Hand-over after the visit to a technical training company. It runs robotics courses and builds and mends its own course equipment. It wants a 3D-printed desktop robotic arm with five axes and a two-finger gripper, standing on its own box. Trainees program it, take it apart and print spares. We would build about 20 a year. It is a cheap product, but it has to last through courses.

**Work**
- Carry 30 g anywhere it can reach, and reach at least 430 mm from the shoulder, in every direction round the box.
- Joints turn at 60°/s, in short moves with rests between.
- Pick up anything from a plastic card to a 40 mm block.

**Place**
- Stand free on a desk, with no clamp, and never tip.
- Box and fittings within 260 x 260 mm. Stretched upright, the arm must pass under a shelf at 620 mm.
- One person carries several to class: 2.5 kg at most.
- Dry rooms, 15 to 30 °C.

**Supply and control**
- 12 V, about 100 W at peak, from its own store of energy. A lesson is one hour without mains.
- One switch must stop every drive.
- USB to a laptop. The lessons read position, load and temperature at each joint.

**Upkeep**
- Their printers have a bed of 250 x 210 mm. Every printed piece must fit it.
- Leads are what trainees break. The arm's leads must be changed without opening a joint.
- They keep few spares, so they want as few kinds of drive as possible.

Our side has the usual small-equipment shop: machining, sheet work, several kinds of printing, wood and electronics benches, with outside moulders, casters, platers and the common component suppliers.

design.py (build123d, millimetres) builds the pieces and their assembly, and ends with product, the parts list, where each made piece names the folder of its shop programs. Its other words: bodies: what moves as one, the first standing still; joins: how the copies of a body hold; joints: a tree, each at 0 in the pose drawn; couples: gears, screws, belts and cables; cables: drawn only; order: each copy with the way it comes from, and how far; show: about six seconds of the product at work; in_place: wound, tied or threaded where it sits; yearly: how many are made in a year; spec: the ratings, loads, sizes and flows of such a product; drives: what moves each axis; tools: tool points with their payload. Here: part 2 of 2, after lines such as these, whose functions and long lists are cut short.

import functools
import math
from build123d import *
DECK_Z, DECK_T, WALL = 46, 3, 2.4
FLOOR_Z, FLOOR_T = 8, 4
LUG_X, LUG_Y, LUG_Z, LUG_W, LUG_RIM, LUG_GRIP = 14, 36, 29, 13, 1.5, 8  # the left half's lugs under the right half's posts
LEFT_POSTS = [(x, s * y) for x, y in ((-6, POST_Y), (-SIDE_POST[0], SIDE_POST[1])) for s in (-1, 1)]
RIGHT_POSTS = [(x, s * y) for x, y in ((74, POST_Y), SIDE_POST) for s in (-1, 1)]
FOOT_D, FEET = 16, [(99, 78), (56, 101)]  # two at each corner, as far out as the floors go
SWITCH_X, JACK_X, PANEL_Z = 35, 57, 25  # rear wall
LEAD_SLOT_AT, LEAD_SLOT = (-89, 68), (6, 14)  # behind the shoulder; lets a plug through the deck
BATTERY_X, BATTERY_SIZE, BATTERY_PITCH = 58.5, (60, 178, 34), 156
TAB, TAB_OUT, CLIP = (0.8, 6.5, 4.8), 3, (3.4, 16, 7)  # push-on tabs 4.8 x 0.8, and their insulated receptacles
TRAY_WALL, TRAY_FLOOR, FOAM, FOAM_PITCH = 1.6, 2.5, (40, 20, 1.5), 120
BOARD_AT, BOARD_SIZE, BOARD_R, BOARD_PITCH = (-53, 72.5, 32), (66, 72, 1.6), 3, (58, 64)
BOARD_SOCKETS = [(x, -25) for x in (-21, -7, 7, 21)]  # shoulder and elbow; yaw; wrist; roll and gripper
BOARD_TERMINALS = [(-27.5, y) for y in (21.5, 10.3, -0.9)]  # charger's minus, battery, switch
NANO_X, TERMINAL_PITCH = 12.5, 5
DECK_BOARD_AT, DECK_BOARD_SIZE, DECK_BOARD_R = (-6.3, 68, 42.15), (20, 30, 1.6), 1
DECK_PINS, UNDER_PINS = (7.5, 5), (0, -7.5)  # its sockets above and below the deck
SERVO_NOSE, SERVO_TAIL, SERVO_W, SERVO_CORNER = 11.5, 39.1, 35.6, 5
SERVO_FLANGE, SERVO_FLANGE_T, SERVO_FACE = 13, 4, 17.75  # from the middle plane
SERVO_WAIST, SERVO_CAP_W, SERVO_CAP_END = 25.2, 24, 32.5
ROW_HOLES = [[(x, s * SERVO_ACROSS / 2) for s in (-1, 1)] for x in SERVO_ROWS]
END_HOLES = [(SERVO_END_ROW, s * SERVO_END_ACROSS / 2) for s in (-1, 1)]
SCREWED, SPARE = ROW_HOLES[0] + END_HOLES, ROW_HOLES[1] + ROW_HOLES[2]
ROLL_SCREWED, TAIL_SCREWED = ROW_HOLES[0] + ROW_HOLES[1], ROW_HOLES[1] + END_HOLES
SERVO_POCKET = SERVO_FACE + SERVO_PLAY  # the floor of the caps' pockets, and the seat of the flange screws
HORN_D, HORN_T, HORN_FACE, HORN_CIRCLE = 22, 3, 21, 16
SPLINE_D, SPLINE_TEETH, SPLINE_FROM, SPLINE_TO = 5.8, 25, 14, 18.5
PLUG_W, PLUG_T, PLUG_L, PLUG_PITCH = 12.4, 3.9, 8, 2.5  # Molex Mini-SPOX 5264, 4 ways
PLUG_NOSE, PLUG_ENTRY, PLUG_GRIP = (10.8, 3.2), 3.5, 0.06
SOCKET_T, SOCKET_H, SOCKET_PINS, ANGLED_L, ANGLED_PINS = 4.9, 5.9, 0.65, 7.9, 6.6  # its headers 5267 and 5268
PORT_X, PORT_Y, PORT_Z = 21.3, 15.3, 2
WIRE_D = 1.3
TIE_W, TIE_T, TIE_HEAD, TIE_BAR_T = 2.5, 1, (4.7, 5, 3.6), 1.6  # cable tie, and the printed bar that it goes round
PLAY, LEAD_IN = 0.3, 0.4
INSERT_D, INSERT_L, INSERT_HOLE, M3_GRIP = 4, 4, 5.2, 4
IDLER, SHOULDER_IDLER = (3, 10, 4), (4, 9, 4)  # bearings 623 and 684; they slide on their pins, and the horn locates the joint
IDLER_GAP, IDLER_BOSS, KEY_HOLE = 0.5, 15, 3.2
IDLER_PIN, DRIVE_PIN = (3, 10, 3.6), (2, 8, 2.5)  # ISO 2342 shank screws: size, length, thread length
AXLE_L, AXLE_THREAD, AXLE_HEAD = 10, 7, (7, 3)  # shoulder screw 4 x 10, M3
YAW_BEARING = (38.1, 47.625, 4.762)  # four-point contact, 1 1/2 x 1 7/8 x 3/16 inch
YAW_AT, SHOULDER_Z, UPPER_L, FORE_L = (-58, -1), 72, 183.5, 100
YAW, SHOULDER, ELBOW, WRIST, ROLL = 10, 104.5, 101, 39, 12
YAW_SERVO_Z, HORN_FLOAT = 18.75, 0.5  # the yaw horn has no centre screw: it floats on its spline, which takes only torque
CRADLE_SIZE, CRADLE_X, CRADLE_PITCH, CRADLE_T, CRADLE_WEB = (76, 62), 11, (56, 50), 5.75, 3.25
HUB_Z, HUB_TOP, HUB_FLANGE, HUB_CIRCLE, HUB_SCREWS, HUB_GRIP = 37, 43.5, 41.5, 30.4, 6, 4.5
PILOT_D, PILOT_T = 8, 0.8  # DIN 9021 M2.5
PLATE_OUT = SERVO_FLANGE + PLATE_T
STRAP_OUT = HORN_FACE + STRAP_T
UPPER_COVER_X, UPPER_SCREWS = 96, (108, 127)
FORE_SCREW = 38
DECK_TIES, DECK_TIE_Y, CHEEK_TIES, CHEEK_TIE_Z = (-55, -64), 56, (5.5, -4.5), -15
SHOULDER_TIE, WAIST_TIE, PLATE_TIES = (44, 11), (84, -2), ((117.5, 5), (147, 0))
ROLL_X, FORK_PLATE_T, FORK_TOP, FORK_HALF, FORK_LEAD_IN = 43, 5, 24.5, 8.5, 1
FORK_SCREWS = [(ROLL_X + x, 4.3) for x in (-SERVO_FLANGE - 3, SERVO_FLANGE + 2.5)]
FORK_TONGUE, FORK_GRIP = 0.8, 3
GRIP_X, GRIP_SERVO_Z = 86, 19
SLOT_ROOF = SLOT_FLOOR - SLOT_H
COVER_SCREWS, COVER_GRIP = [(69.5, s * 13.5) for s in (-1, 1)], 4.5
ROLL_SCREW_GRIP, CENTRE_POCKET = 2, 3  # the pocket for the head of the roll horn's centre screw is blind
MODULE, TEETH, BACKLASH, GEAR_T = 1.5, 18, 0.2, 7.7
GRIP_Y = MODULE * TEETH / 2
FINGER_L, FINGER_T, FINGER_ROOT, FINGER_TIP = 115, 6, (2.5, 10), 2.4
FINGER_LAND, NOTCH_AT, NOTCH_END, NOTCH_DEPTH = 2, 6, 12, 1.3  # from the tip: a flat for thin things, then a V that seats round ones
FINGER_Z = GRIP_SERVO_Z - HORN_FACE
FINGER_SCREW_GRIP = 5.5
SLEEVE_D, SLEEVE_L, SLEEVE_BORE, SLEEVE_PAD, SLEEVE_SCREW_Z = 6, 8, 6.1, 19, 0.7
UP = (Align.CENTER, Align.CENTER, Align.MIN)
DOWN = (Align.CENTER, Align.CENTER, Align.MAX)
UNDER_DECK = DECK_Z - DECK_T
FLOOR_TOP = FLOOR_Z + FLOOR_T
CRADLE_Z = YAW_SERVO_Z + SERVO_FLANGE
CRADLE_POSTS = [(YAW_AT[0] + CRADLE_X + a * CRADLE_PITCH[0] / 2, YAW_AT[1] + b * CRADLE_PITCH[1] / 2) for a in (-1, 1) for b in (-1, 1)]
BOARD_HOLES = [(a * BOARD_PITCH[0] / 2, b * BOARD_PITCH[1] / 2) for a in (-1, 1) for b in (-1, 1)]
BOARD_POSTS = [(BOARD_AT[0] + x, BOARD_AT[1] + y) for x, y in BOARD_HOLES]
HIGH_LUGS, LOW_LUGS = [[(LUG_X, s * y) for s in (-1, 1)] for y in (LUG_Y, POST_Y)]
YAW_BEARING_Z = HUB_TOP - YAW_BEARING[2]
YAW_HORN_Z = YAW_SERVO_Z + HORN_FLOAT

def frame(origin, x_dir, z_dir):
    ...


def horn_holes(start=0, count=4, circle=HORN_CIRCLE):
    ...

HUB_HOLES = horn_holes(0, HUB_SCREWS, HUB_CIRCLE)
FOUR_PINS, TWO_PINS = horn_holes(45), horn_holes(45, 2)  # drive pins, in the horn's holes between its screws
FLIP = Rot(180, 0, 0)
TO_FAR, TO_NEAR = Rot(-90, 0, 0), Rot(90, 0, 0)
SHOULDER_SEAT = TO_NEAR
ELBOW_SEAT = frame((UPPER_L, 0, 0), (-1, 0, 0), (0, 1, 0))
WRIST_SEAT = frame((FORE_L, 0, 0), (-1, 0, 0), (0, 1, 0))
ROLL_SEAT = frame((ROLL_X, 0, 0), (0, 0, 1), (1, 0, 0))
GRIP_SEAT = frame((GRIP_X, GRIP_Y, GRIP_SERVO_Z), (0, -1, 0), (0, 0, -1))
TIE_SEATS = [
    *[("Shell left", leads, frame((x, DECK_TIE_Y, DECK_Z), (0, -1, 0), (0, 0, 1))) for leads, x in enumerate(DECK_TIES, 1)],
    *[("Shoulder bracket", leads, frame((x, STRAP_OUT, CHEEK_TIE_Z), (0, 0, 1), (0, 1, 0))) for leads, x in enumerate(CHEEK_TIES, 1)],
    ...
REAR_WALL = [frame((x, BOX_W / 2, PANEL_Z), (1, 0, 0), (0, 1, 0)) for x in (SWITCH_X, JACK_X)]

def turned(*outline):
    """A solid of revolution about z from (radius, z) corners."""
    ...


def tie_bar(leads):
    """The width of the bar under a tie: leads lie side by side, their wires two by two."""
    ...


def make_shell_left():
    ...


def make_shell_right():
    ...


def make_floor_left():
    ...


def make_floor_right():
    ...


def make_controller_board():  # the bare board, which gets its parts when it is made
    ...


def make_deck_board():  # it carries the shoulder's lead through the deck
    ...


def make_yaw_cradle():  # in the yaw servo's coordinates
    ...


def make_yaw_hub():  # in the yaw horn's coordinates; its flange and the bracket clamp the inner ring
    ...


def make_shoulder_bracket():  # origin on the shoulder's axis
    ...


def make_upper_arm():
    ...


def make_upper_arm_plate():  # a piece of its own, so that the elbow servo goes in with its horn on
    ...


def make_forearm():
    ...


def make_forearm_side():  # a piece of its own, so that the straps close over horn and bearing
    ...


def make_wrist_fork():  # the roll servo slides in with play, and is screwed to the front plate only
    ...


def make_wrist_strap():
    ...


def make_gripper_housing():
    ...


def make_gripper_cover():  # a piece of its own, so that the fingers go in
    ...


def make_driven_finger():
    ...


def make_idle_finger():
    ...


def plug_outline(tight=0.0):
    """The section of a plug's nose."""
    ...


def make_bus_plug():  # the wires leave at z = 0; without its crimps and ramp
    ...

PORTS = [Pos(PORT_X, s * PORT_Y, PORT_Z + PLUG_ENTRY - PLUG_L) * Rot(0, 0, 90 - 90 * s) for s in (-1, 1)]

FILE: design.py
def make_servo_case():
    length, middle = SERVO_NOSE + SERVO_TAIL, (SERVO_TAIL - SERVO_NOSE) / 2
    inside = SERVO_FLANGE - SERVO_FLANGE_T
    with BuildPart() as case:
        with BuildSketch(Plane.XY.offset(inside), Plane.XY.offset(-SERVO_FLANGE)) as flange:
            with Locations((middle, 0)):
                Rectangle(length, SERVO_W)
            chamfer(flange.vertices(), SERVO_CORNER)
        extrude(amount=SERVO_FLANGE_T)
        with Locations(((SERVO_CAP_END - SERVO_NOSE) / 2, 0)):  # the flanges overhang the body at the tail, and all their holes go through
            Box(SERVO_CAP_END + SERVO_NOSE, SERVO_WAIST, 2 * inside)
        with BuildSketch():  # front and back caps
            with Locations(((SERVO_CAP_END - SERVO_NOSE) / 2, 0)):
                RectangleRounded(SERVO_CAP_END + SERVO_NOSE, SERVO_CAP_W, 3)
        extrude(amount=SERVO_FACE, both=True)
        chamfer([e for k in (0, -1) for e in case.faces().sort_by(Axis.Z)[k].edges()], 0.8)
        with Locations((PORT_X, 0, PORT_Z)):  # the two sockets
            Box(PLUG_W + 1.6, SERVO_W, inside - PORT_Z, align=UP)
        for port in PORTS:
            extrude(port * plug_outline(PLUG_GRIP), amount=PLUG_L, mode=Mode.SUBTRACT)
        with Locations(*[(PORT_X, s * (SERVO_W + SERVO_WAIST) / 4, -SERVO_FLANGE) for s in (-1, 1)]):
            Box(PLUG_W + 2 * PLAY, (SERVO_W - SERVO_WAIST) / 2, SERVO_FLANGE_T, align=UP, mode=Mode.SUBTRACT)
        with Locations(*[(x, y, s * (SERVO_FLANGE - 2.5)) for x, y in SCREWED + SPARE for s in (-1, 1)]):
            Cylinder(1.25, 5, mode=Mode.SUBTRACT)
        add(turned((0, 6), (4.05, 6), (4.05, SPLINE_FROM - 0.5), (5, SPLINE_FROM - 0.5), (5, SERVO_FACE), (0, SERVO_FACE)), mode=Mode.SUBTRACT)
        with Locations((0, 0, -SERVO_FACE)):
            Cylinder(1.5, 8, align=UP, mode=Mode.SUBTRACT)
    return case.part


def spline_outline():
    radii = [SPLINE_D / 2 - 0.3 * (k % 2) for k in range(2 * SPLINE_TEETH)]
    with BuildSketch(Plane.XY.offset(SPLINE_FROM)) as outline:
        Polygon(*[(r * math.cos(math.pi * k / SPLINE_TEETH), r * math.sin(math.pi * k / SPLINE_TEETH)) for k, r in enumerate(radii)], align=None)
    return outline.sketch


def make_servo_output():
    with BuildPart() as output:
        add(turned((0, 6.05), (4, 6.05), (4, SPLINE_FROM), (0, SPLINE_FROM)))
        extrude(spline_outline(), amount=SPLINE_TO - SPLINE_FROM)
        with Locations((0, 0, SPLINE_TO)):
            Cylinder(1.25, 8, align=DOWN, mode=Mode.SUBTRACT)
    return output.part


def make_servo_horn():
    r, under = HORN_D / 2, HORN_FACE - HORN_T
    with BuildPart() as horn:
        add(turned((1.35, SPLINE_FROM), (4.5, SPLINE_FROM), (4.5, under), (r, under), (r, HORN_FACE - 0.3), (r - 0.3, HORN_FACE), (1.35, HORN_FACE)))
        extrude(spline_outline(), amount=SPLINE_TO - SPLINE_FROM, mode=Mode.SUBTRACT)
        with Locations(*[(x, y, HORN_FACE) for x, y in horn_holes(count=8)]):
            Cylinder(1, HORN_T, align=DOWN, mode=Mode.SUBTRACT)
    return horn.part


def make_board_socket():  # standing on z = 0
    with BuildPart() as socket:
        Box(PLUG_W, SOCKET_T, SOCKET_H, align=UP)
        extrude(Pos(0, 0, SOCKET_H - PLUG_ENTRY) * Rot(0, 0, 180) * plug_outline(PLUG_GRIP), amount=PLUG_ENTRY, mode=Mode.SUBTRACT)
    return socket.part


DECK_PLUG = frame((PLUG_ENTRY - PLUG_L - ANGLED_PINS, 0, SOCKET_T / 2), (0, 1, 0), (1, 0, 0))


def make_deck_socket():  # the deck plug's mate: a right-angle header on the deck board, without its pins
    with BuildPart() as socket:
        with Locations((ANGLED_L / 2 - ANGLED_PINS, 0, 0)):
            Box(ANGLED_L, PLUG_W, SOCKET_T, align=UP)
        extrude(DECK_PLUG * plug_outline(PLUG_GRIP), amount=PLUG_L, mode=Mode.SUBTRACT)
    return socket.part


def cable_tie(leads):  # closed round its bar and its leads, the tail cut off
    height = TIE_BAR_T + 2 * WIRE_D + 0.1
    with BuildPart() as tie:
        with BuildSketch(Plane.YZ):
            with Locations((0, height / 2 - TIE_BAR_T)):
                RectangleRounded(tie_bar(leads) + 2 * TIE_T, height + 2 * TIE_T, TIE_T)
                Rectangle(tie_bar(leads), height, mode=Mode.SUBTRACT)
        extrude(amount=TIE_W / 2, both=True)
        with Locations((0, 0, height - TIE_BAR_T)):
            Box(*TIE_HEAD, align=UP)
        fillet(tie.faces().sort_by(Axis.Z)[-1].edges(), 0.6)
    return tie.part


# Where a receptacle's mouth lies on each tab, with y toward its wire: minus at the front, plus at the rear
TABS = [Pos(-BATTERY_SIZE[0] / 2 - TAB_OUT, s * BATTERY_PITCH / 2, BATTERY_SIZE[2] / 2) * Rot(0, 0, 90 + 90 * s) for s in (-1, 1)]
ALONG_TAB = (Align.CENTER, Align.MIN, Align.CENTER)


def make_battery():
    with BuildPart() as battery:
        Box(*BATTERY_SIZE, align=UP)
        fillet(battery.edges().filter_by(Axis.X), 1.5)
        with Locations(*TABS):
            Box(*TAB, align=ALONG_TAB)
        with Locations(*[(-BATTERY_SIZE[0] / 2, s * (BATTERY_PITCH + TAB[0]) / 2, BATTERY_SIZE[2] / 2) for s in (-1, 1)]):  # the tabs' posts
            Box(TAB_OUT + TAB[0] / 2, TAB[0], TAB[2], align=(Align.MAX, Align.CENTER, Align.CENTER))
    return battery.part


def make_battery_clip():
    with BuildPart() as clip:
        Box(*CLIP, align=ALONG_TAB)
        fillet(clip.edges().filter_by(Axis.Y), 1)
        Box(TAB[0] - PLUG_GRIP, TAB[1] + 0.5, TAB[2], align=ALONG_TAB, mode=Mode.SUBTRACT)
    return clip.part


def make_foam_pad():  # under the deck, pressed by a third
    with BuildPart() as pad:
        Box(*FOAM, align=DOWN)
    return pad.part


def make_rocker_switch():
    with BuildPart() as switch:
        Box(21, 15, 2, align=UP)
        Box(19, 12.7, 11, align=DOWN)
        with BuildSketch(Plane.XZ):
            Polygon((-8.3, 2), (8.3, 2), (8.3, 5), (0, 3.2), (-8.3, 3), align=None)
        extrude(amount=5, both=True)
        with BuildSketch(Plane.XZ):  # snap wedges
            Polygon((9.5, -WALL), (9.5, -8), (10.2, -WALL - 0.1), align=None)
            mirror(about=Plane.YZ)
        extrude(amount=3, both=True)
        with Locations((-7, 0, -11), (0, 0, -11), (7, 0, -11)):  # tabs to the servos, the battery and the charger
            Box(0.8, 4.8, 6, align=DOWN)
    return switch.part


def make_supply_socket():
    with BuildPart() as jack:
        add(turned((0, -13), (3.25, -13), (3.25, -8), (4, -8), (4, 0), (5, 0), (5, 2), (2.85, 2), (2.85, -7), (1, -7), (1, 0), (0, 0)))
    return jack.part


@functools.cache
def screw(d, length, head_d, head_h, key, style="cap"):
    """A socket screw with a "cap", "button" or "sunk" head; the shank points to -z."""
    r, R = d / 2, head_d / 2
    shank = [(0, -length), (r - 0.1 * d, -length), (r, 0.1 * d - length)]
    top = 0 if style == "sunk" else head_h
    with BuildPart() as body:
        with BuildSketch(Plane.XZ):
            with BuildLine():
                if style == "button":
                    Polyline((0.6 * key, head_h), (0, head_h), *shank, (r, 0), (R, 0), (R, 0.15 * head_h))
                    RadiusArc((R, 0.15 * head_h), (0.6 * key, head_h), -0.6 * head_d)
                elif style == "sunk":
                    Polyline(*shank, (r, -head_h), (R, 0), (0, 0), close=True)
                else:
                    Polyline(*shank, (r, 0), (R, 0), (R, 0.9 * head_h), (R - 0.1 * head_h, head_h), (0, head_h), close=True)
            make_face()
        revolve(axis=Axis.Z)
        with BuildSketch(Plane.XY.offset(top)):
            RegularPolygon(key / 2, 6, major_radius=False)
        extrude(amount=-0.55 * head_h, mode=Mode.SUBTRACT)
    return body.part


def shank_screw(d, length, thread):
    """ISO 2342: headless and slotted, the thread below z = 0 and a plain shank above."""
    r, shank, top, edge = d / 2, d / 2 - 0.01, length - thread, 0.1 * d
    with BuildPart() as body:
        add(turned((0, -thread), (r - edge, -thread), (r, edge - thread), (r, 0), (shank, 0), (shank, top - edge), (shank - edge, top), (0, top)))
        with Locations((0, 0, top)):
            Box(d, 0.13 * d, 0.35 * d, align=DOWN, mode=Mode.SUBTRACT)
    return body.part


def make_shoulder_axle():  # its shoulder seats on z = 0
    r, head, top = SHOULDER_IDLER[0] / 2 - 0.01, AXLE_HEAD[0] / 2, AXLE_L + AXLE_HEAD[1]
    with BuildPart() as body:
        add(turned((0, -AXLE_THREAD), (1.2, -AXLE_THREAD), (1.5, 0.3 - AXLE_THREAD), (1.5, -1.5), (1.1, -1.5), (1.1, 0), (r, 0), (r, AXLE_L), (head, AXLE_L), (head, top - 0.3), (head - 0.3, top), (0, top)))
        with BuildSketch(Plane.XY.offset(top)):
            RegularPolygon(1, 6, major_radius=False)
        extrude(amount=-1.5, mode=Mode.SUBTRACT)
    return body.part


def make_tapping_screw():
    with BuildPart() as body:
        add(turned((0, -9.5), (0.25, -9.5), (1.1, -7.8), (1.1, 0), (2.1, 0), (2.1, 1), (1.4, 1.8), (0, 1.8)))
        with Locations(Pos(0, 0, 1.8), Pos(0, 0, 1.8) * Rot(0, 0, 90)):
            Box(2.2, 0.5, 1, align=DOWN, mode=Mode.SUBTRACT)
    return body.part


def nut(d, flats, height):
    with BuildPart() as body:
        with BuildSketch():
            RegularPolygon(flats / 2, 6, major_radius=False)
            Circle(d / 2, mode=Mode.SUBTRACT)
        extrude(amount=height)
    return body.part


def ring(bore, outside, height, start=0.0):
    return turned((bore / 2, start), (outside / 2, start), (outside / 2, start + height), (bore / 2, start + height))


def bearing_rings(bore, outside, width):
    """Inner ring, and outer ring with its shields."""
    inner, outer = bore / 2 + 0.16 * (outside - bore), outside / 2 - 0.16 * (outside - bore)
    return ring(bore, 2 * inner, width), turned((inner + 0.05, 0.3), (outer, 0.3), (outer, 0), (outside / 2, 0), (outside / 2, width), (outer, width), (outer, width - 0.3), (inner + 0.05, width - 0.3))


def make_rubber_foot():
    return turned((0, 0), (0, -FLOOR_Z), (0.42 * FOOT_D, -FLOOR_Z), (FOOT_D / 2, 0))


# ---------------------------------------------------------------- where the links and servos stand

WORLD, BOX_HALF = Location(), Rot(0, 0, -90)
BRACKET = Pos(*YAW_AT, SHOULDER_Z) * Rot(0, 0, YAW)
UPPER = BRACKET * Rot(0, -SHOULDER, 0)
FORE = UPPER * Pos(UPPER_L, 0, 0) * Rot(0, -ELBOW, 0)
FORK = FORE * Pos(FORE_L, 0, 0) * Rot(0, -WRIST, 0)
PALM = FORK * Rot(ROLL, 0, 0)
FINGERS = [PALM * Pos(GRIP_X, GRIP_Y, FINGER_Z), PALM * Pos(GRIP_X, -GRIP_Y, SLOT_ROOF + (SLEEVE_L + GEAR_T) / 2)]
LINKS = {"Shell left": WORLD, "Shoulder bracket": BRACKET, "Upper arm": UPPER, "Upper arm plate": UPPER, "Forearm side": FORE, "Wrist strap": FORK, "Gripper housing": PALM}
TIES = {n: [LINKS[piece] * seat for piece, leads, seat in TIE_SEATS if leads == n] for n in (1, 2)}
BOARD = Pos(*BOARD_AT) * Rot(0, 180, 0)
DECK_SOCKET = Pos(*DECK_BOARD_AT) * Pos(*DECK_PINS, DECK_BOARD_SIZE[2])
SOCKETS = [*[BOARD * Pos(x, y, BOARD_SIZE[2]) for x, y in BOARD_SOCKETS], Pos(*DECK_BOARD_AT) * Pos(*UNDER_PINS) * FLIP * Pos(0, SOCKET_PINS, 0)]
BATTERY = Pos(BATTERY_X, 0, FLOOR_Z)
# yaw, shoulder, elbow, wrist, roll, gripper
CASES = [Pos(*YAW_AT, YAW_SERVO_Z), UPPER * SHOULDER_SEAT, UPPER * ELBOW_SEAT, FORE * WRIST_SEAT, FORK * ROLL_SEAT, PALM * GRIP_SEAT]
OUTPUTS = [CASES[0] * Rot(0, 0, YAW), BRACKET * TO_NEAR, FORE * TO_FAR, FORK * TO_FAR, PALM * ROLL_SEAT, CASES[5]]
HORNS = [OUTPUTS[0] * Pos(0, 0, HORN_FLOAT), *OUTPUTS[1:]]
BACKS = [case * FLIP for case in CASES]
IDLERS = [back * Pos(0, 0, SERVO_FACE + IDLER_GAP) for back in BACKS[2:4]]
SHOULDER_BEARING = BACKS[1] * Pos(0, 0, STRAP_OUT - SHOULDER_IDLER[2])
PLUGGED = [(1, 1), (2, 0), (2, 1), (3, 1), (4, 1), (5, 0), (5, 1), (6, 1)]  # servo, and which of its sockets
BOARD_PLUGS = [socket * Pos(0, 0, SOCKET_H - PLUG_ENTRY + PLUG_L) * FLIP for socket in SOCKETS]
PLUGS = [*[CASES[k - 1] * PORTS[side] for k, side in PLUGGED], DECK_SOCKET * DECK_PLUG, *BOARD_PLUGS]


def places(base, points, z, turn=WORLD):
    return [base * Pos(x, y, z) * turn for x, y in points]


if __name__ == "__main__":
    case, output, horn, plug = make_servo_case(), make_servo_output(), make_servo_horn(), make_bus_plug()
    board_socket, foot, tapping_screw = make_board_socket(), make_rubber_foot(), make_tapping_screw()
    idler_inner, idler_outer = bearing_rings(*IDLER)
    shoulder_inner, shoulder_outer = bearing_rings(*SHOULDER_IDLER)
    yaw_inner, yaw_outer = bearing_rings(*YAW_BEARING)
    insert, idler_pin, drive_pin = ring(3, INSERT_D, INSERT_L, -INSERT_L), shank_screw(*IDLER_PIN), shank_screw(*DRIVE_PIN)
    tie, double_tie, clip, foam = cable_tie(1), cable_tie(2), make_battery_clip(), make_foam_pad()
    m2 = lambda length: screw(2, length, 3.8, 2, 1.5)
    m25 = lambda length: screw(2.5, length, 4.5, 2.5, 2)
    m3 = lambda length: screw(3, length, 5.7, 1.65, 2, "button")
    servo_screw = screw(2.5, 8, 4.7, 1.4, 1.5, "button")
    flanges = [(BACKS[1], SCREWED), (BACKS[2], SCREWED), (CASES[2], SCREWED), (BACKS[3], SCREWED), (CASES[3], SCREWED), (CASES[4], ROLL_SCREWED), (CASES[5], TAIL_SCREWED)]
    joined = [UPPER * Pos(x, SERVO_FLANGE, 0) * TO_FAR for x in UPPER_SCREWS] + [FORE * Pos(FORE_SCREW, SERVO_FLANGE, 0) * TO_FAR]
    posts = places(WORLD, LEFT_POSTS, FLOOR_TOP, FLIP) + places(WORLD, CRADLE_POSTS, CRADLE_Z + M3_GRIP, FLIP) + places(WORLD, RIGHT_POSTS, FLOOR_TOP, FLIP)
    lugs = places(WORLD, HIGH_LUGS, LUG_Z + LUG_GRIP, FLIP) + places(WORLD, LOW_LUGS, FLOOR_Z + LUG_GRIP, FLIP)
    hub_top = places(HORNS[0], HUB_HOLES, HUB_TOP - YAW_HORN_Z, FLIP)
    assembly = Compound(children=[
        BOX_HALF * make_shell_left(),  # Shell left-1
        BOX_HALF * make_shell_right(),  # Shell right-1
        BOX_HALF * make_floor_left(),  # Floor left-1
        BOX_HALF * make_floor_right(),  # Floor right-1
        BOARD * make_controller_board(),  # Controller board-1
        Pos(*DECK_BOARD_AT) * make_deck_board(),  # Deck board-1
        CASES[0] * make_yaw_cradle(),  # Yaw cradle-1
        HORNS[0] * make_yaw_hub(),  # Yaw hub-1
        BRACKET * make_shoulder_bracket(),  # Shoulder bracket-1
        UPPER * make_upper_arm(),  # Upper arm-1
        UPPER * make_upper_arm_plate(),  # Upper arm plate-1
        FORE * make_forearm(),  # Forearm-1
        FORE * make_forearm_side(),  # Forearm side-1
        FORK * make_wrist_fork(),  # Wrist fork-1
        FORK * make_wrist_strap(),  # Wrist strap-1
        PALM * make_gripper_housing(),  # Gripper housing-1
        PALM * make_gripper_cover(),  # Gripper cover-1
        FINGERS[0] * make_driven_finger(),  # Driven finger-1
        FINGERS[1] * make_idle_finger(),  # Idle finger-1
        *[place * case for place in CASES],  # Servo case
        *[place * output for place in OUTPUTS],  # Servo output
        *[place * horn for place in HORNS],  # Servo horn
        *[place * plug for place in PLUGS],  # Bus plug
        *[place * board_socket for place in SOCKETS],  # Board socket
        DECK_SOCKET * make_deck_socket(),  # Deck socket-1
        REAR_WALL[0] * make_rocker_switch(),  # Power switch-1
        REAR_WALL[1] * make_supply_socket(),  # Supply socket-1
        REAR_WALL[1] * Pos(0, 0, -WALL) * FLIP * nut(8, 13, 4),  # Socket nut-1
        BATTERY * make_battery(),  # Battery-1
        *[BATTERY * tab * clip for tab in TABS],  # Battery clip
        *[Pos(BATTERY_X, s * FOAM_PITCH / 2, UNDER_DECK) * foam for s in (-1, 1)],  # Foam pad
        Pos(*YAW_AT, YAW_BEARING_Z) * yaw_inner,  # Yaw bearing inner ring-1
        Pos(*YAW_AT, YAW_BEARING_Z) * yaw_outer,  # Yaw bearing outer ring-1
        SHOULDER_BEARING * shoulder_inner,  # Shoulder bearing inner ring-1
        SHOULDER_BEARING * shoulder_outer,  # Shoulder bearing outer ring-1
        *[place * idler_inner for place in IDLERS],  # Idler bearing inner ring
        *[place * idler_outer for place in IDLERS],  # Idler bearing outer ring
        BACKS[1] * Pos(0, 0, SERVO_FACE) * make_shoulder_axle(),  # Shoulder idler screw-1
        *[back * Pos(0, 0, SERVO_FACE) * idler_pin for back in BACKS[2:4]],  # Idler screw
        HORNS[1] * Pos(0, 0, HORN_FACE) * ring(2.7, PILOT_D, PILOT_T),  # Pilot washer-1
        HORNS[1] * Pos(0, 0, HORN_FACE + PILOT_T) * m25(10),  # Pilot screw-1
        *[place * Pos(0, 0, HORN_FACE) * m25(8) for place in HORNS[2:]],  # Centre screw
        *[place * m2(6) for base in HORNS[1:4] for place in places(base, horn_holes(), STRAP_OUT - 2)],  # Horn screw
        *[place * m2(6) for place in places(HORNS[0], horn_holes(), HUB_TOP - YAW_HORN_Z)],  # Horn screw
        *[place * drive_pin for base, pins in zip(HORNS, (TWO_PINS, FOUR_PINS, TWO_PINS)) for place in places(base, pins, HORN_FACE)],  # Drive pin
        *[place * m2(8) for place in places(HORNS[5], horn_holes(), HORN_FACE + FINGER_SCREW_GRIP)],  # Long horn screw
        *[place * m2(4) for place in places(HORNS[4], horn_holes(45), HORN_FACE + ROLL_SCREW_GRIP)],  # Short horn screw
        *[place * servo_screw for place in places(CASES[0], ROW_HOLES[1], SERVO_FLANGE + CRADLE_WEB) + places(CASES[0], END_HOLES, SERVO_POCKET)],  # Servo screw
        *[place * servo_screw for base, holes in flanges for place in places(base, holes, SERVO_POCKET)],  # Servo screw
        *[place * insert for place in posts + joined + places(PALM, COVER_SCREWS, SLOT_ROOF, FLIP) + places(WORLD, BOARD_POSTS, BOARD_AT[2], FLIP) + lugs + hub_top],  # Insert
        *[place * Pos(0, 0, M3_GRIP) * m3(8) for place in posts + joined],  # Screw
        *[place * m3(8) for place in places(PALM, [*COVER_SCREWS, (GRIP_X, -GRIP_Y)], SLOT_ROOF - COVER_GRIP, FLIP)],  # Screw
        *[place * Pos(0, 0, HUB_GRIP) * m3(8) for place in hub_top],  # Screw
        *[place * m3(6) for place in places(BOARD, BOARD_HOLES, BOARD_SIZE[2])],  # Board screw
        *[FORK * Pos(x, HORN_FACE + FORK_GRIP, z) * TO_FAR * tapping_screw for x, z in FORK_SCREWS],  # Strap screw
        PALM * Pos(GRIP_X, -GRIP_Y, SLOT_ROOF) * ring(3, SLEEVE_D, SLEEVE_L),  # Finger sleeve-1
        PALM * Pos(GRIP_X, -GRIP_Y, SLEEVE_SCREW_Z) * screw(3, 6, 6.72, 1.86, 2, "sunk"),  # Sleeve screw-1
        *[place * Pos(0, 0, LUG_GRIP) * m3(12) for place in lugs],  # Seam screw
        *[Pos(a * x, b * y, FLOOR_Z) * foot for a in (-1, 1) for b in (-1, 1) for x, y in FEET],  # Rubber foot
        *[place * tie for place in TIES[1]],  # Cable tie
        *[place * double_tie for place in TIES[2]],  # Double tie
    ])


def spot(place, *point):
    return [round(v, 3) for v in (place * Pos(*point)).position]


def way(place, *direction):
    return [round(v, 5) for v in ((place * Pos(*direction)).position - place.position).normalized()]


def copies(name, first, last=None):
    return [f"{name}-{k}" for k in range(first, (last or first) + 1)]


def printed(name, material="PLA"):
    return {"folder": name.lower().replace(" ", "_"), "material": material, "finish": "white plastic"}


def black(name):
    return {"bought": name, "finish": "blackened steel"}


def tapped(d, pitch, x, y, start, end):
    return {"male": False, "d": d, "pitch": pitch, "from": [x, y, start], "to": [x, y, end]}


def threaded(d, pitch, start, end):
    return {"male": True, "d": d, "pitch": pitch, "from": [0, 0, start], "to": [0, 0, end]}


def rings(bearing, k=1):
    return [f"{bearing} inner ring-{k}", f"{bearing} outer ring-{k}"]


def ties_on(*pieces):
    """The names of the cable ties on these pieces."""
    owners = {name: [piece for piece, leads, seat in TIE_SEATS if leads == n] for n, name in ((1, "Cable tie"), (2, "Double tie"))}
    return [f"{name}-{k}" for name in owners for k, piece in enumerate(owners[name], 1) if piece in pieces]


def drive_end(k):
    return [f"Servo output-{k}", f"Servo horn-{k}"]


def put(names, place=WORLD, direction=(0, 0, 1), travel=25):
    return {"put": names, "from": way(place, *direction), "travel": travel}


def servo_group(name, k, *more):
    """A servo with its horn."""
    return {"group": name, "steps": [{"put": [f"Servo case-{k}", *drive_end(k)]}, *more]}


def idler_steps(k):
    """The bearing's pin in the back of the elbow (1) or wrist (2) servo, and the horn's centre screw."""
    return [put([f"Idler screw-{k}"], BACKS[k + 1]), put([f"Centre screw-{k}"], CASES[k + 1])]


def plug_in(k):
    """A plug comes in between the servo's flanges from the side, or through the window behind the shoulder's, and is pushed home."""
    servo, side = PLUGGED[k - 1]
    if servo in (2, 6):
        return put([f"Bus plug-{k}"], BACKS[servo - 1])
    out = PLUG_ENTRY + 0.5
    return {"put": [f"Bus plug-{k}"], "path": [[out * v for v in way(BACKS[servo - 1], *ABOVE)], [8 * v for v in way(CASES[servo - 1], 0, 2 * side - 1, 0)]]}


def point(body, place, at, direction):
    return [body, spot(place, *at), way(place, *direction)]


def backward(points):
    return [[body, at, [-v for v in direction]] for body, at, direction in points[::-1]]


def from_port(body, case, side):
    """A lead out of a plug, and along the servo's waist to its tail."""
    y, z = side * PORT_Y, PORT_Z + PLUG_ENTRY - PLUG_L
    return [point(body, case, (PORT_X, y, z), BELOW), point(body, case, (PORT_X + BEND, y, z - BEND), AHEAD), point(body, case, (SERVO_CAP_END, y, z - BEND), AHEAD)]


def through_back(body, case, side):
    """A lead out of a plug, and straight through the notch in the servo's back flange."""
    return [point(body, case, (PORT_X, side * PORT_Y, z), BELOW) for z in (PORT_Z + PLUG_ENTRY - PLUG_L, -PLATE_OUT + 3)]


def lead(points, finish="black rubber", d=WIRE_D):
    return {"d": d, "finish": finish, "through": points}


def bus_lead(first, last, points):
    """Four wires from plug to plug: spread to the plugs' pitch at both ends, two by two and untwisted between."""
    before, wires = Vector(points[0][2]), [[], [], [], []]
    normal = Vector(way(first, *AHEAD)).rotate(Axis((0, 0, 0), before), 45)
    for n, (body, at, direction) in enumerate(points):
        along = Vector(direction)
        normal, before = normal - (before + along) * normal.dot(along) / (1 + before.dot(along)), along
        plug = first if n < 2 else last if n > len(points) - 3 else None
        for k, wire in enumerate(wires):
            spread = Vector(way(plug, *AHEAD)) * (k - 1.5) * PLUG_PITCH if plug else Vector()
            bunch = normal.rotate(Axis((0, 0, 0), along), 90 * k) * WIRE_D * math.sqrt(0.5) if 0 < n < len(points) - 1 else Vector()
            wire.append([body, [round(v, 3) for v in Vector(at) + spread + bunch], direction])
    return [lead(wire) for wire in wires]


def tied(body, k):
    """A lead's run through its cable tie."""
    return [point(body, TIES[1][k - 1], (x, 0, WIRE_D + 0.05), AHEAD) for x in (-TIE_W / 2, TIE_W / 2)]


def abreast(side):
    """The wrist's lead (-1) and the roll's (+1), side by side from the deck's slot to the forearm."""
    gap = side * WIRE_D
    held = lambda body, k: [point(body, TIES[2][k - 1], (x, gap, WIRE_D + 0.05), AHEAD) for x in (-TIE_W / 2, TIE_W / 2)]
    slot_x, slot_y = LEAD_SLOT_AT
    return [
        point("box", WORLD, (slot_x, slot_y + gap, 24), ABOVE), point("box", WORLD, (slot_x, slot_y + gap, UNDER_DECK), ABOVE), point("box", WORLD, (slot_x + 8, slot_y + gap, DECK_Z + 4), AHEAD),
        point("box", WORLD, (-72, slot_y + gap, DECK_Z + 2), AHEAD), *held("box", 1), *yaw_bow(DECK_TIES[1] + gap, CHEEK_TIES[1] + gap), *held("bracket", 2),
        point("bracket", BRACKET, (CHEEK_TIES[1] - 1 + gap, 34, -3), (-0.1, 0.8, 1)), point("upper arm", UPPER, (16, 42, 3 - gap), AHEAD), *held("upper arm", 3), *held("upper arm", 4),
        point("upper arm", UPPER, (PLATE_TIES[0][0], PLATE_OUT + 1.7, -2.5 - gap), AHEAD), *held("upper arm", 5),
        point("upper arm", UPPER, (UPPER_L - 16, STRAP_OUT + 6, -3 - gap), (1, 0.6, -0.1)), point("forearm", FORE, (-2 - 0.7 * gap, STRAP_OUT + 12, -4 - 0.7 * gap), (0.8, -0.1, -0.6)), *held("forearm", 6)]


def yaw_bow(deck_x, cheek_x):
    """The slack for the yaw, between the ties on the deck and on the bracket: it stands up, clear of the bracket's foot."""
    return [point("box", WORLD, (deck_x, DECK_TIE_Y - 8, DECK_Z + 8), ABOVE), point("box", WORLD, (deck_x - 2, DECK_TIE_Y - 1, DECK_Z + 27), ABOVE), point("bracket", BRACKET, (cheek_x, 48, 9), NEAR),
            point("bracket", BRACKET, (cheek_x, 40.5, 1), BELOW), point("bracket", BRACKET, (cheek_x, 41, -16), BELOW), point("bracket", BRACKET, (cheek_x, 34.5, -22.5), NEAR)]


def from_board(k, direction):
    """A lead out of a plug on a board, and away across the row of its wires."""
    across = way(BOARD_PLUGS[k].inverse(), *direction)
    return [point("box", BOARD_PLUGS[k], (0, 0, 0), BELOW), point("box", BOARD_PLUGS[k], (0, across[1] * BEND, -BEND), across)]


def terminal(k, side):
    """A wire into the mouth of one of the board's screw terminals."""
    x, y = BOARD_TERMINALS[k]
    return [point("box", BOARD, (x - out, y + side * TERMINAL_PITCH / 2, BOARD_SIZE[2] + 4), AHEAD) for out in (7, 1)]


def in_box(*stations):
    return [point("box", WORLD, at, direction) for at, direction in stations]


BEND = 5.2  # four wire diameters
AHEAD, ABOVE = (1, 0, 0), (0, 0, 1)
NEAR, FAR, BELOW, BACK = (0, -1, 0), (0, 1, 0), (0, 0, -1), (-1, 0, 0)
SERVO = "bus servo RX-28, RS-485, 12 V 1.4 A, stall 2.77 N m, 193:1, 300 deg potentiometer"
SPEED, PEAK = 60, 2.77  # working speed, set in software (360 without load); stall torque at 12 V
RATED = PEAK / 2  # for moves and short holds: half of stall, an estimate. For hours on end the servo's maker advises a fifth
GRIP_LIMIT = PEAK / 5  # the gripper servo's torque limit, stored in it and written again at each start: 2.5 N a tip
GRIP_PINCH, GRIP_OPEN = 2.5, 15  # degrees past shut, and open
YAW_BEARING_NAME = "thin section ball bearing 38.1 x 47.625 x 4.762, four-point contact, 20 N m tilting"
AXES = ["yaw", "shoulder", "elbow", "wrist", "roll", "grip"]

product = {
    "name": "Robot printed arm",
    "yearly": 20,
    "pieces": {
        **{name: printed(name) for name in ("Shell left", "Shell right", "Floor left", "Floor right", "Yaw cradle", "Yaw hub", "Upper arm plate", "Forearm", "Forearm side",
                                            "Wrist fork", "Wrist strap", "Gripper housing", "Gripper cover", "Driven finger", "Idle finger")},
        **{name: printed(name, "PETG") for name in ("Shoulder bracket", "Upper arm")},  # the shoulder servo gets too warm for PLA
        "Controller board": {"folder": "controller_board", "material": "FR4", "finish": "green plastic"},
        "Deck board": {"folder": "deck_board", "material": "FR4", "finish": "white plastic"},

        "Servo case": {"bought": SERVO, "material": "pa6, glass-filled", "finish": "black plastic", "grams": 66,
                       "threads": [tapped(2.5, 0.45, x, y, s * SERVO_FLANGE, s * (SERVO_FLANGE - SERVO_FLANGE_T)) for x, y in SCREWED + SPARE for s in (-1, 1)] + [tapped(3, 0.5, 0, 0, -SERVO_FACE, 8 - SERVO_FACE)]},
        "Servo output": {"bought": SERVO, "material": "steel", "finish": "steel", "grams": 3, "threads": [tapped(2.5, 0.45, 0, 0, SPLINE_TO, SPLINE_TO - 8)]},
        "Servo horn": {"bought": SERVO, "material": "aluminium", "finish": "plain aluminium", "grams": 3, "threads": [tapped(2, 0.4, x, y, HORN_FACE, HORN_FACE - HORN_T) for x, y in horn_holes(count=8)]},
        "Bus plug": {"bought": "Molex Mini-SPOX plug 5264-04, 4 ways, 3 A", "material": "pa66", "finish": "white plastic", "grams": 0.4},
        "Board socket": {"bought": "Molex Mini-SPOX socket 5267-04A, upright, 4 ways, 3 A", "material": "pa66", "finish": "white plastic", "grams": 0.4},
        "Deck socket": {"bought": "Molex Mini-SPOX socket 5268-04A, right-angle, 4 ways, 3 A", "material": "pa66", "finish": "white plastic", "grams": 0.6},
        "Power switch": {"bought": "rocker switch 21 x 15, 1-pole changeover, 12 V DC 10 A", "material": "pa66", "finish": "black plastic", "grams": 4},
        "Supply socket": {"bought": "JACK 5.5x2.1"},
        "Socket nut": {"bought": "ISO4035 M8x1"},
        "Battery": {"bought": "sealed lead-acid battery 12 V 2.3 Ah, 178 x 34 x 60, tabs 4.8, 20 A", "material": "lead plates in an ABS case", "finish": "dark grey plastic", "grams": 950},
        "Battery clip": {"bought": "insulated push-on receptacle 4.8 x 0.8, 15 A", "material": "tinned brass", "finish": "red plastic", "grams": 0.8},
        "Foam pad": {"bought": "self-adhesive foam pad 40 x 20 x 1.5", "material": "foam", "finish": "black rubber", "grams": 0.2},
        "Yaw bearing inner ring": {"bought": YAW_BEARING_NAME, "material": "bearing steel", "finish": "ground steel", "grams": 8},
        "Yaw bearing outer ring": {"bought": YAW_BEARING_NAME, "material": "bearing steel", "finish": "ground steel", "grams": 10},
        "Shoulder bearing inner ring": {"bought": "BEARING 684"},
        "Shoulder bearing outer ring": {"bought": "BEARING 684"},
        "Idler bearing inner ring": {"bought": "BEARING 623"},
        "Idler bearing outer ring": {"bought": "BEARING 623"},
        "Pilot washer": {"bought": "large washer DIN 9021 M2.5, 2.7 x 8 x 0.8", "material": "stainless steel 304", "finish": "steel", "grams": 0.28},
        "Finger sleeve": {"bought": "aluminium round spacer M3 x 8, threaded, outside 6", "material": "aluminium", "finish": "plain aluminium", "grams": 0.5, "threads": [tapped(3, 0.5, 0, 0, 0, SLEEVE_L)]},
        "Shoulder idler screw": {**black("shoulder screw 4 x 10, M3, 12.9"), "material": "alloy steel 12.9", "grams": 2.1, "threads": [threaded(3, 0.5, -1.5, -AXLE_THREAD)]},
        "Idler screw": {**black("slotted headless screw with shank ISO 2342 M3 x 10"), "material": "steel", "grams": 0.5, "threads": [threaded(3, 0.5, 0, -IDLER_PIN[2])]},
        "Drive pin": {**black("slotted headless screw with shank ISO 2342 M2 x 8"), "material": "steel", "grams": 0.2, "threads": [threaded(2, 0.4, 0, -DRIVE_PIN[2])]},
        "Pilot screw": {"bought": "ISO4762 M2.5x10", "finish": "steel"},
        "Centre screw": black("ISO4762 M2.5x8"),
        "Horn screw": black("ISO4762 M2x6"),
        "Long horn screw": black("ISO4762 M2x8"),
        "Short horn screw": black("ISO4762 M2x4"),
        "Servo screw": black("ISO7380 M2.5x8"),
        "Insert": {"bought": "INSERT M3x4"},
        "Screw": black("ISO7380 M3x8"),
        "Board screw": black("ISO7380 M3x6"),
        "Strap screw": black("TAPPING 2.2x9.5"),
        "Sleeve screw": black("ISO10642 M3x6"),
        "Seam screw": black("ISO7380 M3x12"),
        "Rubber foot": {"bought": "FOOT 16x8"},
        **{name: {"bought": "miniature nylon cable tie, strap 2.5 x 1, 100 long", "material": "pa66", "finish": "white plastic", "grams": 0.1} for name in ("Cable tie", "Double tie")},
    },
    "bodies": {
        "box": ["Shell left-1"],
        "bracket": ["Shoulder bracket-1", "Yaw hub-1", "Yaw bearing inner ring-1", *drive_end(1), *drive_end(2), *copies("Horn screw", 1, 4), *copies("Horn screw", 13, 16), *copies("Drive pin", 1, 6),
                    *copies("Insert", 26, 31), *copies("Screw", 19, 24), "Pilot washer-1", "Pilot screw-1", "Shoulder bearing outer ring-1", *ties_on("Shoulder bracket")],
        "upper arm": ["Upper arm-1", "Upper arm plate-1", *copies("Servo case", 2, 3), *copies("Bus plug", 2, 4), *copies("Servo screw", 5, 16), *copies("Insert", 13, 14), *copies("Screw", 13, 14),
                      "Shoulder bearing inner ring-1", "Shoulder idler screw-1", "Idler bearing inner ring-1", "Idler screw-1", *ties_on("Upper arm", "Upper arm plate")],
        "forearm": ["Forearm-1", "Forearm side-1", *drive_end(3), "Centre screw-1", *copies("Horn screw", 5, 8), *copies("Drive pin", 7, 8), "Idler bearing outer ring-1", "Servo case-4", "Bus plug-5",
                    *copies("Servo screw", 17, 24), "Insert-15", "Screw-15", "Idler bearing inner ring-2", "Idler screw-2", *ties_on("Forearm side")],
        "fork": ["Wrist fork-1", "Wrist strap-1", *drive_end(4), "Centre screw-2", *copies("Horn screw", 9, 12), "Idler bearing outer ring-2", "Servo case-5", *copies("Bus plug", 6, 7),
                 *copies("Servo screw", 25, 28), *copies("Strap screw", 1, 2), *ties_on("Wrist strap")],
        "palm": ["Gripper housing-1", "Gripper cover-1", *drive_end(5), "Centre screw-3", *copies("Short horn screw", 1, 4), "Servo case-6", "Bus plug-8", *copies("Servo screw", 29, 32),
                 *copies("Insert", 16, 17), *copies("Screw", 16, 18), "Finger sleeve-1", "Sleeve screw-1", *ties_on("Gripper housing")],
        "driven finger": ["Driven finger-1", *drive_end(6), "Centre screw-4", *copies("Long horn screw", 1, 4)],
        "idle finger": ["Idle finger-1"],
    },
    # Every screw in a horn, an output shaft, an idler hole or the finger sleeve is set with medium thread-locker.
    "joins": [
        # The inserts are knurled and melted in
        *[[insert, f"{piece}-1", "press"] for piece, first, last in (("Shell left", 1, 8), ("Shell right", 9, 12), ("Upper arm", 13, 14), ("Forearm", 15, 15), ("Gripper housing", 16, 17),
                                                                     ("Shell left", 18, 21), ("Shell right", 22, 25), ("Shoulder bracket", 26, 31)) for insert in copies("Insert", first, last)],
        # The plugs hold by a friction ramp, and pull out by hand
        *[[f"Bus plug-{k}", socket, "press"] for k, socket in enumerate([*[f"Servo case-{n}" for n, side in PLUGGED], "Deck socket-1", *copies("Board socket", 1, 5)], 1)],
        *[[clip, "Battery-1", "press"] for clip in copies("Battery clip", 1, 2)],
        *[[socket, "Controller board-1", "solder"] for socket in copies("Board socket", 1, 4)],
        *[[socket, "Deck board-1", "solder"] for socket in ("Deck socket-1", "Board socket-5")],
        ["Power switch-1", "Shell right-1", "snap"],
        *[[pad, "Shell right-1", "glue"] for pad in copies("Foam pad", 1, 2)],
        ["Yaw bearing outer ring-1", "Shell left-1", "press"],
        ["Yaw bearing inner ring-1", "Yaw hub-1", "press"],
        ["Shoulder bearing outer ring-1", "Shoulder bracket-1", "press"],
        *[[f"Idler bearing outer ring-{k}", piece, "press"] for k, piece in enumerate(("Forearm-1", "Wrist fork-1"), 1)],
        *[[tie, f"{piece}-1", "tie"] for piece in LINKS for tie in ties_on(piece)],
        *[[f"Rubber foot-{k}", "Floor left-1" if k <= 4 else "Floor right-1", "glue"] for k in range(1, 9)],
    ],
    "joints": [
        {"name": "yaw", "type": "hinge", "on": "box", "moves": "bracket", "at": [*YAW_AT, DECK_Z], "axis": [0, 0, 1], "range": [-90 - YAW, 90 - YAW]},
        {"name": "shoulder", "type": "hinge", "on": "bracket", "moves": "upper arm", "at": spot(UPPER, 0, 0, 0), "axis": way(UPPER, *NEAR), "range": [-SHOULDER, 180 - SHOULDER]},
        {"name": "elbow", "type": "hinge", "on": "upper arm", "moves": "forearm", "at": spot(FORE, 0, 0, 0), "axis": way(FORE, *NEAR), "range": [-110 - ELBOW, 110 - ELBOW]},
        {"name": "wrist", "type": "hinge", "on": "forearm", "moves": "fork", "at": spot(FORK, 0, 0, 0), "axis": way(FORK, *NEAR), "range": [-90 - WRIST, 90 - WRIST]},
        {"name": "roll", "type": "hinge", "on": "fork", "moves": "palm", "at": spot(FORK, ROLL_X + HORN_FACE, 0, 0), "axis": way(FORK, 1, 0, 0), "range": [-90 - ROLL, 90 - ROLL]},
        # The tips meet at 0. Past it the servo takes up the backlash and bends the blades, which pinches a card with 2.5 N.
        {"name": "grip", "type": "hinge", "on": "palm", "moves": "driven finger", "at": spot(FINGERS[0], 0, 0, 0), "axis": way(PALM, 0, 0, 1), "range": [-GRIP_PINCH, GRIP_OPEN]},
        {"name": "idle finger", "type": "hinge", "on": "palm", "moves": "idle finger", "at": spot(FINGERS[1], 0, 0, 0), "axis": way(PALM, 0, 0, 1), "range": [-GRIP_OPEN, GRIP_PINCH]},
    ],
    "couples": [{"follows": "idle finger", "drive": "grip", "ratio": -1, "between": ["Idle finger-1", "Driven finger-1"]}],
    # The arm's five servos run without a torque limit. The gripper's is needed: printed teeth and blades don't bear its stall torque.
    # Stretched level with its payload, the arm would ask 1.42 N m of the shoulder, over its rating, so the controller refuses such a pose. Near it the servo warms by 4 W: the controller reads each servo's temperature, and folds the arm at 60 C.
    "drives": [{"joint": name, "by": [f"Servo case-{k}", f"Servo output-{k}"], "rated": GRIP_LIMIT if name == "grip" else RATED, "peak": GRIP_LIMIT if name == "grip" else PEAK, "speed": SPEED, "brake": False}
               for k, name in enumerate(AXES, 1)],
    "tools": [{"on": "Gripper housing-1", "at": spot(PALM, GRIP_X + FINGER_L - (FINGER_LAND + NOTCH_AT) / 2, 0, FINGER_Z - FINGER_T / 2), "payload_kg": 0.03}],
    # Rails. 12 V from the battery (20 A), through the 10 A blade fuse F1, which D1 blows on a reversed battery, and the rocker switch (the stop: it cuts every drive),
    # on wires of 1 mm2: 8.4 A with all six servos stalled, about 1 A at work. A 14.4 V, 0.5 A charger at the rear socket feeds the battery only when the servos are switched off: its plus goes to the switch's third tab, its minus through D3.
    # 5 V, 0.1 A from the Nano Every's own converter behind D2, ahead of the branch fuses, for it and the RS-485 transceiver; USB can't feed the servos.
    # Each servo holds its own driver and position sensor, and takes ground, 12 V, A and B from a four-wire lead of 0.34 mm2 with plugs of 3 A.
    # No branch has more than two servos, 2.8 A at full stall, and each has a 3 A resettable fuse:
    # J2: deck board, shoulder, elbow. J3: yaw. J4: wrist. J5: roll, gripper.
    "cables": [
        lead([point("box", REAR_WALL[1], (0, -1.5, -13), BELOW), *in_box(((JACK_X - 6.5, 92.5, 28.5), BACK)), point("box", REAR_WALL[0], (7, -1.5, -16), (-1, 0.3, 0.5))], "red rubber"),
        lead([point("box", REAR_WALL[1], (0, 1.5, -13), BELOW), *in_box(((JACK_X - 7.5, 91.5, 26), BACK), ((20, 91.5, 26), BACK)), *terminal(0, -1)]),
        lead([point("box", BATTERY * TABS[0], (0, CLIP[1], 0), FAR), *in_box(((22, -30, 17), FAR), ((14, 50, 15), (-0.2, 1, 0)), ((0, 81, 16), (-1, 0.7, 0.2))), *terminal(1, 1)], d=2),
        lead([point("box", BATTERY * TABS[1], (0, CLIP[1], 0), FAR), *in_box(((16.5, 53, 26), BACK), ((8, 62, 27), (-0.1, 1, 0)), ((-6, 80, 27.5), BACK)), *terminal(1, -1)], "red rubber", 2),
        lead([point("box", REAR_WALL[0], (-7, 1.5, -15), (-1, 0.4, -0.3)), *in_box(((15, 86, 22), (-1, -1.2, 0)), ((-2, 74.5, 22.5), BACK)), *terminal(2, 1)], "red rubber", 2),
        lead([point("box", REAR_WALL[0], (0, 2, -15), (-0.6, 1, 0)), *in_box(((27, 94.5, 18.5), (-1, -0.6, 0)), ((18, 83, 19), (-1, -1.2, 0)), ((-1, 69.5, 20), (-1, 0, 0.1))), *terminal(2, -1)], "red rubber", 2),
        *bus_lead(BOARD_PLUGS[0], BOARD_PLUGS[4], [*from_board(0, NEAR), *in_box(((-20, 36, 17), AHEAD), ((-7, 46, 23), (0.1, 1, 0.3))), *backward(from_board(4, NEAR))]),
        *bus_lead(BOARD_PLUGS[1], PLUGS[0], [*from_board(1, NEAR), *in_box(((-34, 31, 11), (1, -0.5, -0.1)), ((-15, 22, 11), NEAR)), *backward(from_port("box", CASES[0], 1))]),
        # All leads lie on the far side of the links, and are plugged into the finished arm. Each joint has its own bow of slack between two ties.
        *bus_lead(PLUGS[8], PLUGS[1], [point("box", PLUGS[8], (0, 0, 0), BELOW), point("box", PLUGS[8], (0, 1.5, -7), (0, 0.3, -1)), *in_box(((-32, 76, 50), (-1, 0.05, 0)), ((-48, 76, 49), (-1, -0.2, 0))),
                  *tied("box", 1), *yaw_bow(DECK_TIES[0], CHEEK_TIES[0]), *tied("bracket", 2), point("bracket", BRACKET, (CHEEK_TIES[0], 34, -3), (-0.1, 0.8, 1)), point("upper arm", UPPER, (22, 40, -4), AHEAD),
                  point("upper arm", UPPER, (50, 36, -3), (1, -0.3, 0)), point("upper arm", UPPER, (57, 27.5, -7), (0, -1, -0.5)), *backward(tied("upper arm", 3)),
                  point("upper arm", UPPER, (PORT_X + 8, PLATE_OUT + 4.5, -14), (-1, 0, -0.3)), *backward(through_back("upper arm", CASES[1], -1))]),
        *bus_lead(PLUGS[2], PLUGS[3], [*through_back("upper arm", CASES[1], 1), point("upper arm", UPPER, (PORT_X + 8, PLATE_OUT + 4.5, 14), (1, 0, -0.3)), *tied("upper arm", 4),
                  point("upper arm", UPPER, (WAIST_TIE[0], PLATE_OUT + 1.7, 5), AHEAD), *tied("upper arm", 5), point("upper arm", UPPER, (131, PLATE_OUT + 3, 14), (0.6, -0.1, 1)),
                  point("upper arm", UPPER, (137, 14, 21.5), (0.4, -1, 0.2)), point("upper arm", UPPER, (142.5, -1, 21.5), (0.5, -1, -0.1)), *backward(from_port("upper arm", CASES[2], 1))]),
        *bus_lead(BOARD_PLUGS[2], PLUGS[4], [*from_board(2, FAR), *in_box(((-70, 64, 14), (-1, 0.5, 0))), *abreast(-1), point("forearm", FORE, (40, STRAP_OUT + 0.5, 7), (1, -0.3, 0.8)),
                  point("forearm", FORE, (48, 17, 16.5), (0.4, -1, 0.3)), point("forearm", FORE, (55, 0, 17), (0.6, -1, -0.1)), *backward(from_port("forearm", CASES[3], 1))]),
        *bus_lead(BOARD_PLUGS[3], PLUGS[5], [*from_board(3, FAR), *in_box(((-77, 64, 17.5), (-0.6, 1, 0))), *abreast(1), point("forearm", FORE, (42, STRAP_OUT, -1), (1, -0.3, 0)),
                  *tied("forearm", 6), point("forearm", FORE, (FORE_L - 16, STRAP_OUT + 8, -3), (1, 0.7, -0.1)), point("fork", FORK, (-2, STRAP_OUT + 14, -2), (1, -0.2, -0.3)),
                  *tied("fork", 7), point("fork", FORK, (32, STRAP_OUT + 2.5, 11), (0.3, 0, 1)), point("fork", PLUGS[5], (0, BEND, -BEND), NEAR), point("fork", PLUGS[5], (0, 0, 0), ABOVE)]),
        *bus_lead(PLUGS[6], PLUGS[7], [*from_port("fork", CASES[4], 1), point("fork", FORK, (38, -7, 40), FAR), point("fork", FORK, (39, 15, 37), (0, 1, -0.3)), point("fork", FORK, (39, STRAP_OUT + 3, 12), BELOW),
                  *tied("fork", 8), point("fork", FORK, (55.5, 37, 0), FAR), point("fork", FORK, (55.5, 50, 3), FAR), point("palm", PALM, (62, 57, -6), AHEAD), point("palm", PALM, (68.5, 50, -5), NEAR),
                  point("palm", PALM, (68.5, 39, 1), NEAR), *tied("palm", 9),
                  point("palm", PALM, (GRIP_X - 1, 31, 14), ABOVE), point("palm", PALM, (GRIP_X, 25, 38), (0, -1, 0.6)), point("palm", PALM, (GRIP_X, 3, 40), NEAR),
                  point("palm", PALM, (GRIP_X - 8, GRIP_Y - PORT_X, 42), BACK), *backward(through_back("palm", CASES[5], 1))]),
    ],
    # Each bearing is pressed into its print on the bench, by the ring that is tight. Each plug is on its lead
    "order": [
        {"put": ["Shell left-1"]},
        put(copies("Insert", 1, 8) + copies("Insert", 18, 21), direction=BELOW, travel=45),
        {"group": "hub", "steps": [{"put": ["Yaw hub-1"]}, put(rings("Yaw bearing")), put(["Servo horn-1"], direction=BELOW), put(copies("Drive pin", 1, 2) + copies("Horn screw", 13, 16))]},
        put(["@hub"], direction=BELOW, travel=45),
        {"group": "bracket", "steps": [{"put": ["Shoulder bracket-1"]}, put(copies("Insert", 26, 31), direction=BELOW), put(rings("Shoulder bearing"), BRACKET, FAR)]},
        put(["@bracket"]),
        put(copies("Screw", 19, 24), direction=BELOW, travel=45),
        {"group": "yaw unit", "steps": [{"put": ["Servo case-1", "Servo output-1"]}, put(["Yaw cradle-1"]), put(copies("Servo screw", 1, 4))]},
        put(["@yaw unit"], direction=BELOW, travel=50),
        put(copies("Screw", 5, 8), direction=BELOW, travel=45),
        {"group": "deck board", "steps": [{"put": ["Deck board-1"]}, put(["Deck socket-1"]), put(["Board socket-5"], direction=BELOW)]},
        put(["@deck board"], direction=AHEAD),
        {"group": "right shell", "steps": [{"put": ["Shell right-1"]}, put(copies("Insert", 9, 12) + copies("Insert", 22, 25) + copies("Foam pad", 1, 2), direction=BELOW, travel=45),
                                           put(["Power switch-1", "Supply socket-1"], direction=FAR), put(["Socket nut-1"], direction=NEAR, travel=15)]},
        put(["@right shell"], travel=50),
        put(copies("Seam screw", 1, 2), direction=BELOW, travel=45),
        {"group": "controller", "steps": [{"put": ["Controller board-1"]}, put(copies("Board socket", 1, 4), BOARD)]},
        put(["@controller"], direction=BELOW, travel=45),
        put(copies("Board screw", 1, 4), direction=BELOW, travel=45),
        plug_in(1),
        put(copies("Bus plug", 10, 14), direction=BELOW, travel=45),  # the wrist's and the roll's leads come down through the deck's slot
        {"group": "battery", "steps": [{"put": ["Battery-1"]}, put(["Battery clip-1"], direction=FAR, travel=10), put(["Battery clip-2"], direction=NEAR, travel=10)]},
        {"group": "right floor", "steps": [{"put": ["Floor right-1"]}, put(["@battery"])]},
        put(["@right floor"], direction=BELOW, travel=45),
        put(["Floor left-1"], direction=BELOW),
        put(copies("Screw", 1, 4) + copies("Screw", 9, 12) + copies("Seam screw", 3, 4), direction=BELOW),
        put(copies("Rubber foot", 1, 8), direction=BELOW),
        servo_group("shoulder servo", 2),
        servo_group("elbow servo", 3, *idler_steps(1)),
        {"group": "upper arm", "steps": [
            {"put": ["Upper arm-1"]}, put(copies("Insert", 13, 14), UPPER, FAR),
            put(["@shoulder servo"], UPPER, NEAR, 45), put(copies("Servo screw", 5, 8), UPPER, FAR),
            put(["@elbow servo"], UPPER, FAR, 50), put(copies("Servo screw", 9, 12), UPPER, NEAR),
            put(["Upper arm plate-1"], UPPER, FAR), put(copies("Servo screw", 13, 16) + copies("Screw", 13, 14), UPPER, FAR)]},
        put(["@upper arm"], travel=50),
        put(["Shoulder idler screw-1"], UPPER, FAR),
        put(["Pilot washer-1", *copies("Drive pin", 3, 6)], UPPER, NEAR),
        put(["Pilot screw-1", *copies("Horn screw", 1, 4)], UPPER, NEAR),
        servo_group("wrist servo", 4, *idler_steps(2)),
        {"group": "forearm", "steps": [{"put": ["Forearm-1"]}, put(["Insert-15", *rings("Idler bearing", 1)], FORE, FAR), put(["@wrist servo"], FORE, FAR, 50), put(copies("Servo screw", 17, 20), FORE, NEAR)]},
        put(["@forearm"], FORE, NEAR, 55),
        put(["Forearm side-1"], FORE, FAR),
        put([*copies("Drive pin", 7, 8), *copies("Servo screw", 21, 24), "Screw-15", *copies("Horn screw", 5, 8)], FORE, FAR),
        servo_group("roll servo", 5, put(["Centre screw-3"], CASES[4])),
        servo_group("gripper servo", 6, put(["Centre screw-4"], CASES[5])),
        {"group": "housing", "steps": [{"put": ["Gripper housing-1"]}, put(copies("Insert", 16, 17), PALM, BELOW), put(["Finger sleeve-1"], PALM, BELOW), put(["Sleeve screw-1"], PALM)]},
        {"group": "hand", "steps": [
            {"put": ["Wrist fork-1"]}, put(rings("Idler bearing", 2), FORK, FAR), put(["@roll servo"], FORK, travel=45), put(copies("Servo screw", 25, 28), FORK, AHEAD),
            put(["@housing"], PALM, AHEAD), put(copies("Short horn screw", 1, 4), PALM, AHEAD, 45),
            put(["@gripper servo"], PALM, travel=35), put(copies("Servo screw", 29, 32), PALM, BELOW),
            put(["Driven finger-1"], PALM, BELOW), put(copies("Long horn screw", 1, 4), PALM, BELOW), put(["Idle finger-1"], PALM, BELOW),
            put(["Gripper cover-1"], PALM, BELOW), put(copies("Screw", 16, 18), PALM, BELOW)]},
        put(["@hand"], FORK, NEAR, 60),
        put(["Wrist strap-1"], FORK, FAR),
        put(copies("Strap screw", 1, 2) + copies("Horn screw", 9, 12), FORK, FAR),
        *[plug_in(k) for k in range(2, len(PLUGGED) + 1)],
        put(["Bus plug-9"], direction=BACK, travel=PLUG_ENTRY + 0.5),
        {"put": ties_on(*LINKS), "in_place": "tied"},
    ],
    "show": [
        {"move": {"yaw": 40, "shoulder": 4, "elbow": -37, "wrist": 45, "roll": -12, "grip": 15}, "seconds": 1.1},
        {"move": {"shoulder": 19}, "seconds": 0.6},
        {"move": {"grip": 2}, "seconds": 0.4},
        {"move": {"yaw": 0, "shoulder": -15, "elbow": -45, "wrist": -15, "roll": 30}, "seconds": 1.1},
        {"move": {"yaw": -55, "shoulder": 4, "elbow": -37, "wrist": 45, "roll": 75}, "seconds": 1.1},
        {"move": {"shoulder": 19}, "seconds": 0.6},
        {"move": {"grip": 15}, "seconds": 0.4},
        {"move": {"yaw": 0, "shoulder": 0, "elbow": 0, "wrist": 0, "roll": 0, "grip": 0}, "seconds": 1.3},
    ],
    "spec": {"grams": 2200, "volts": 12, "watts": 100},
}
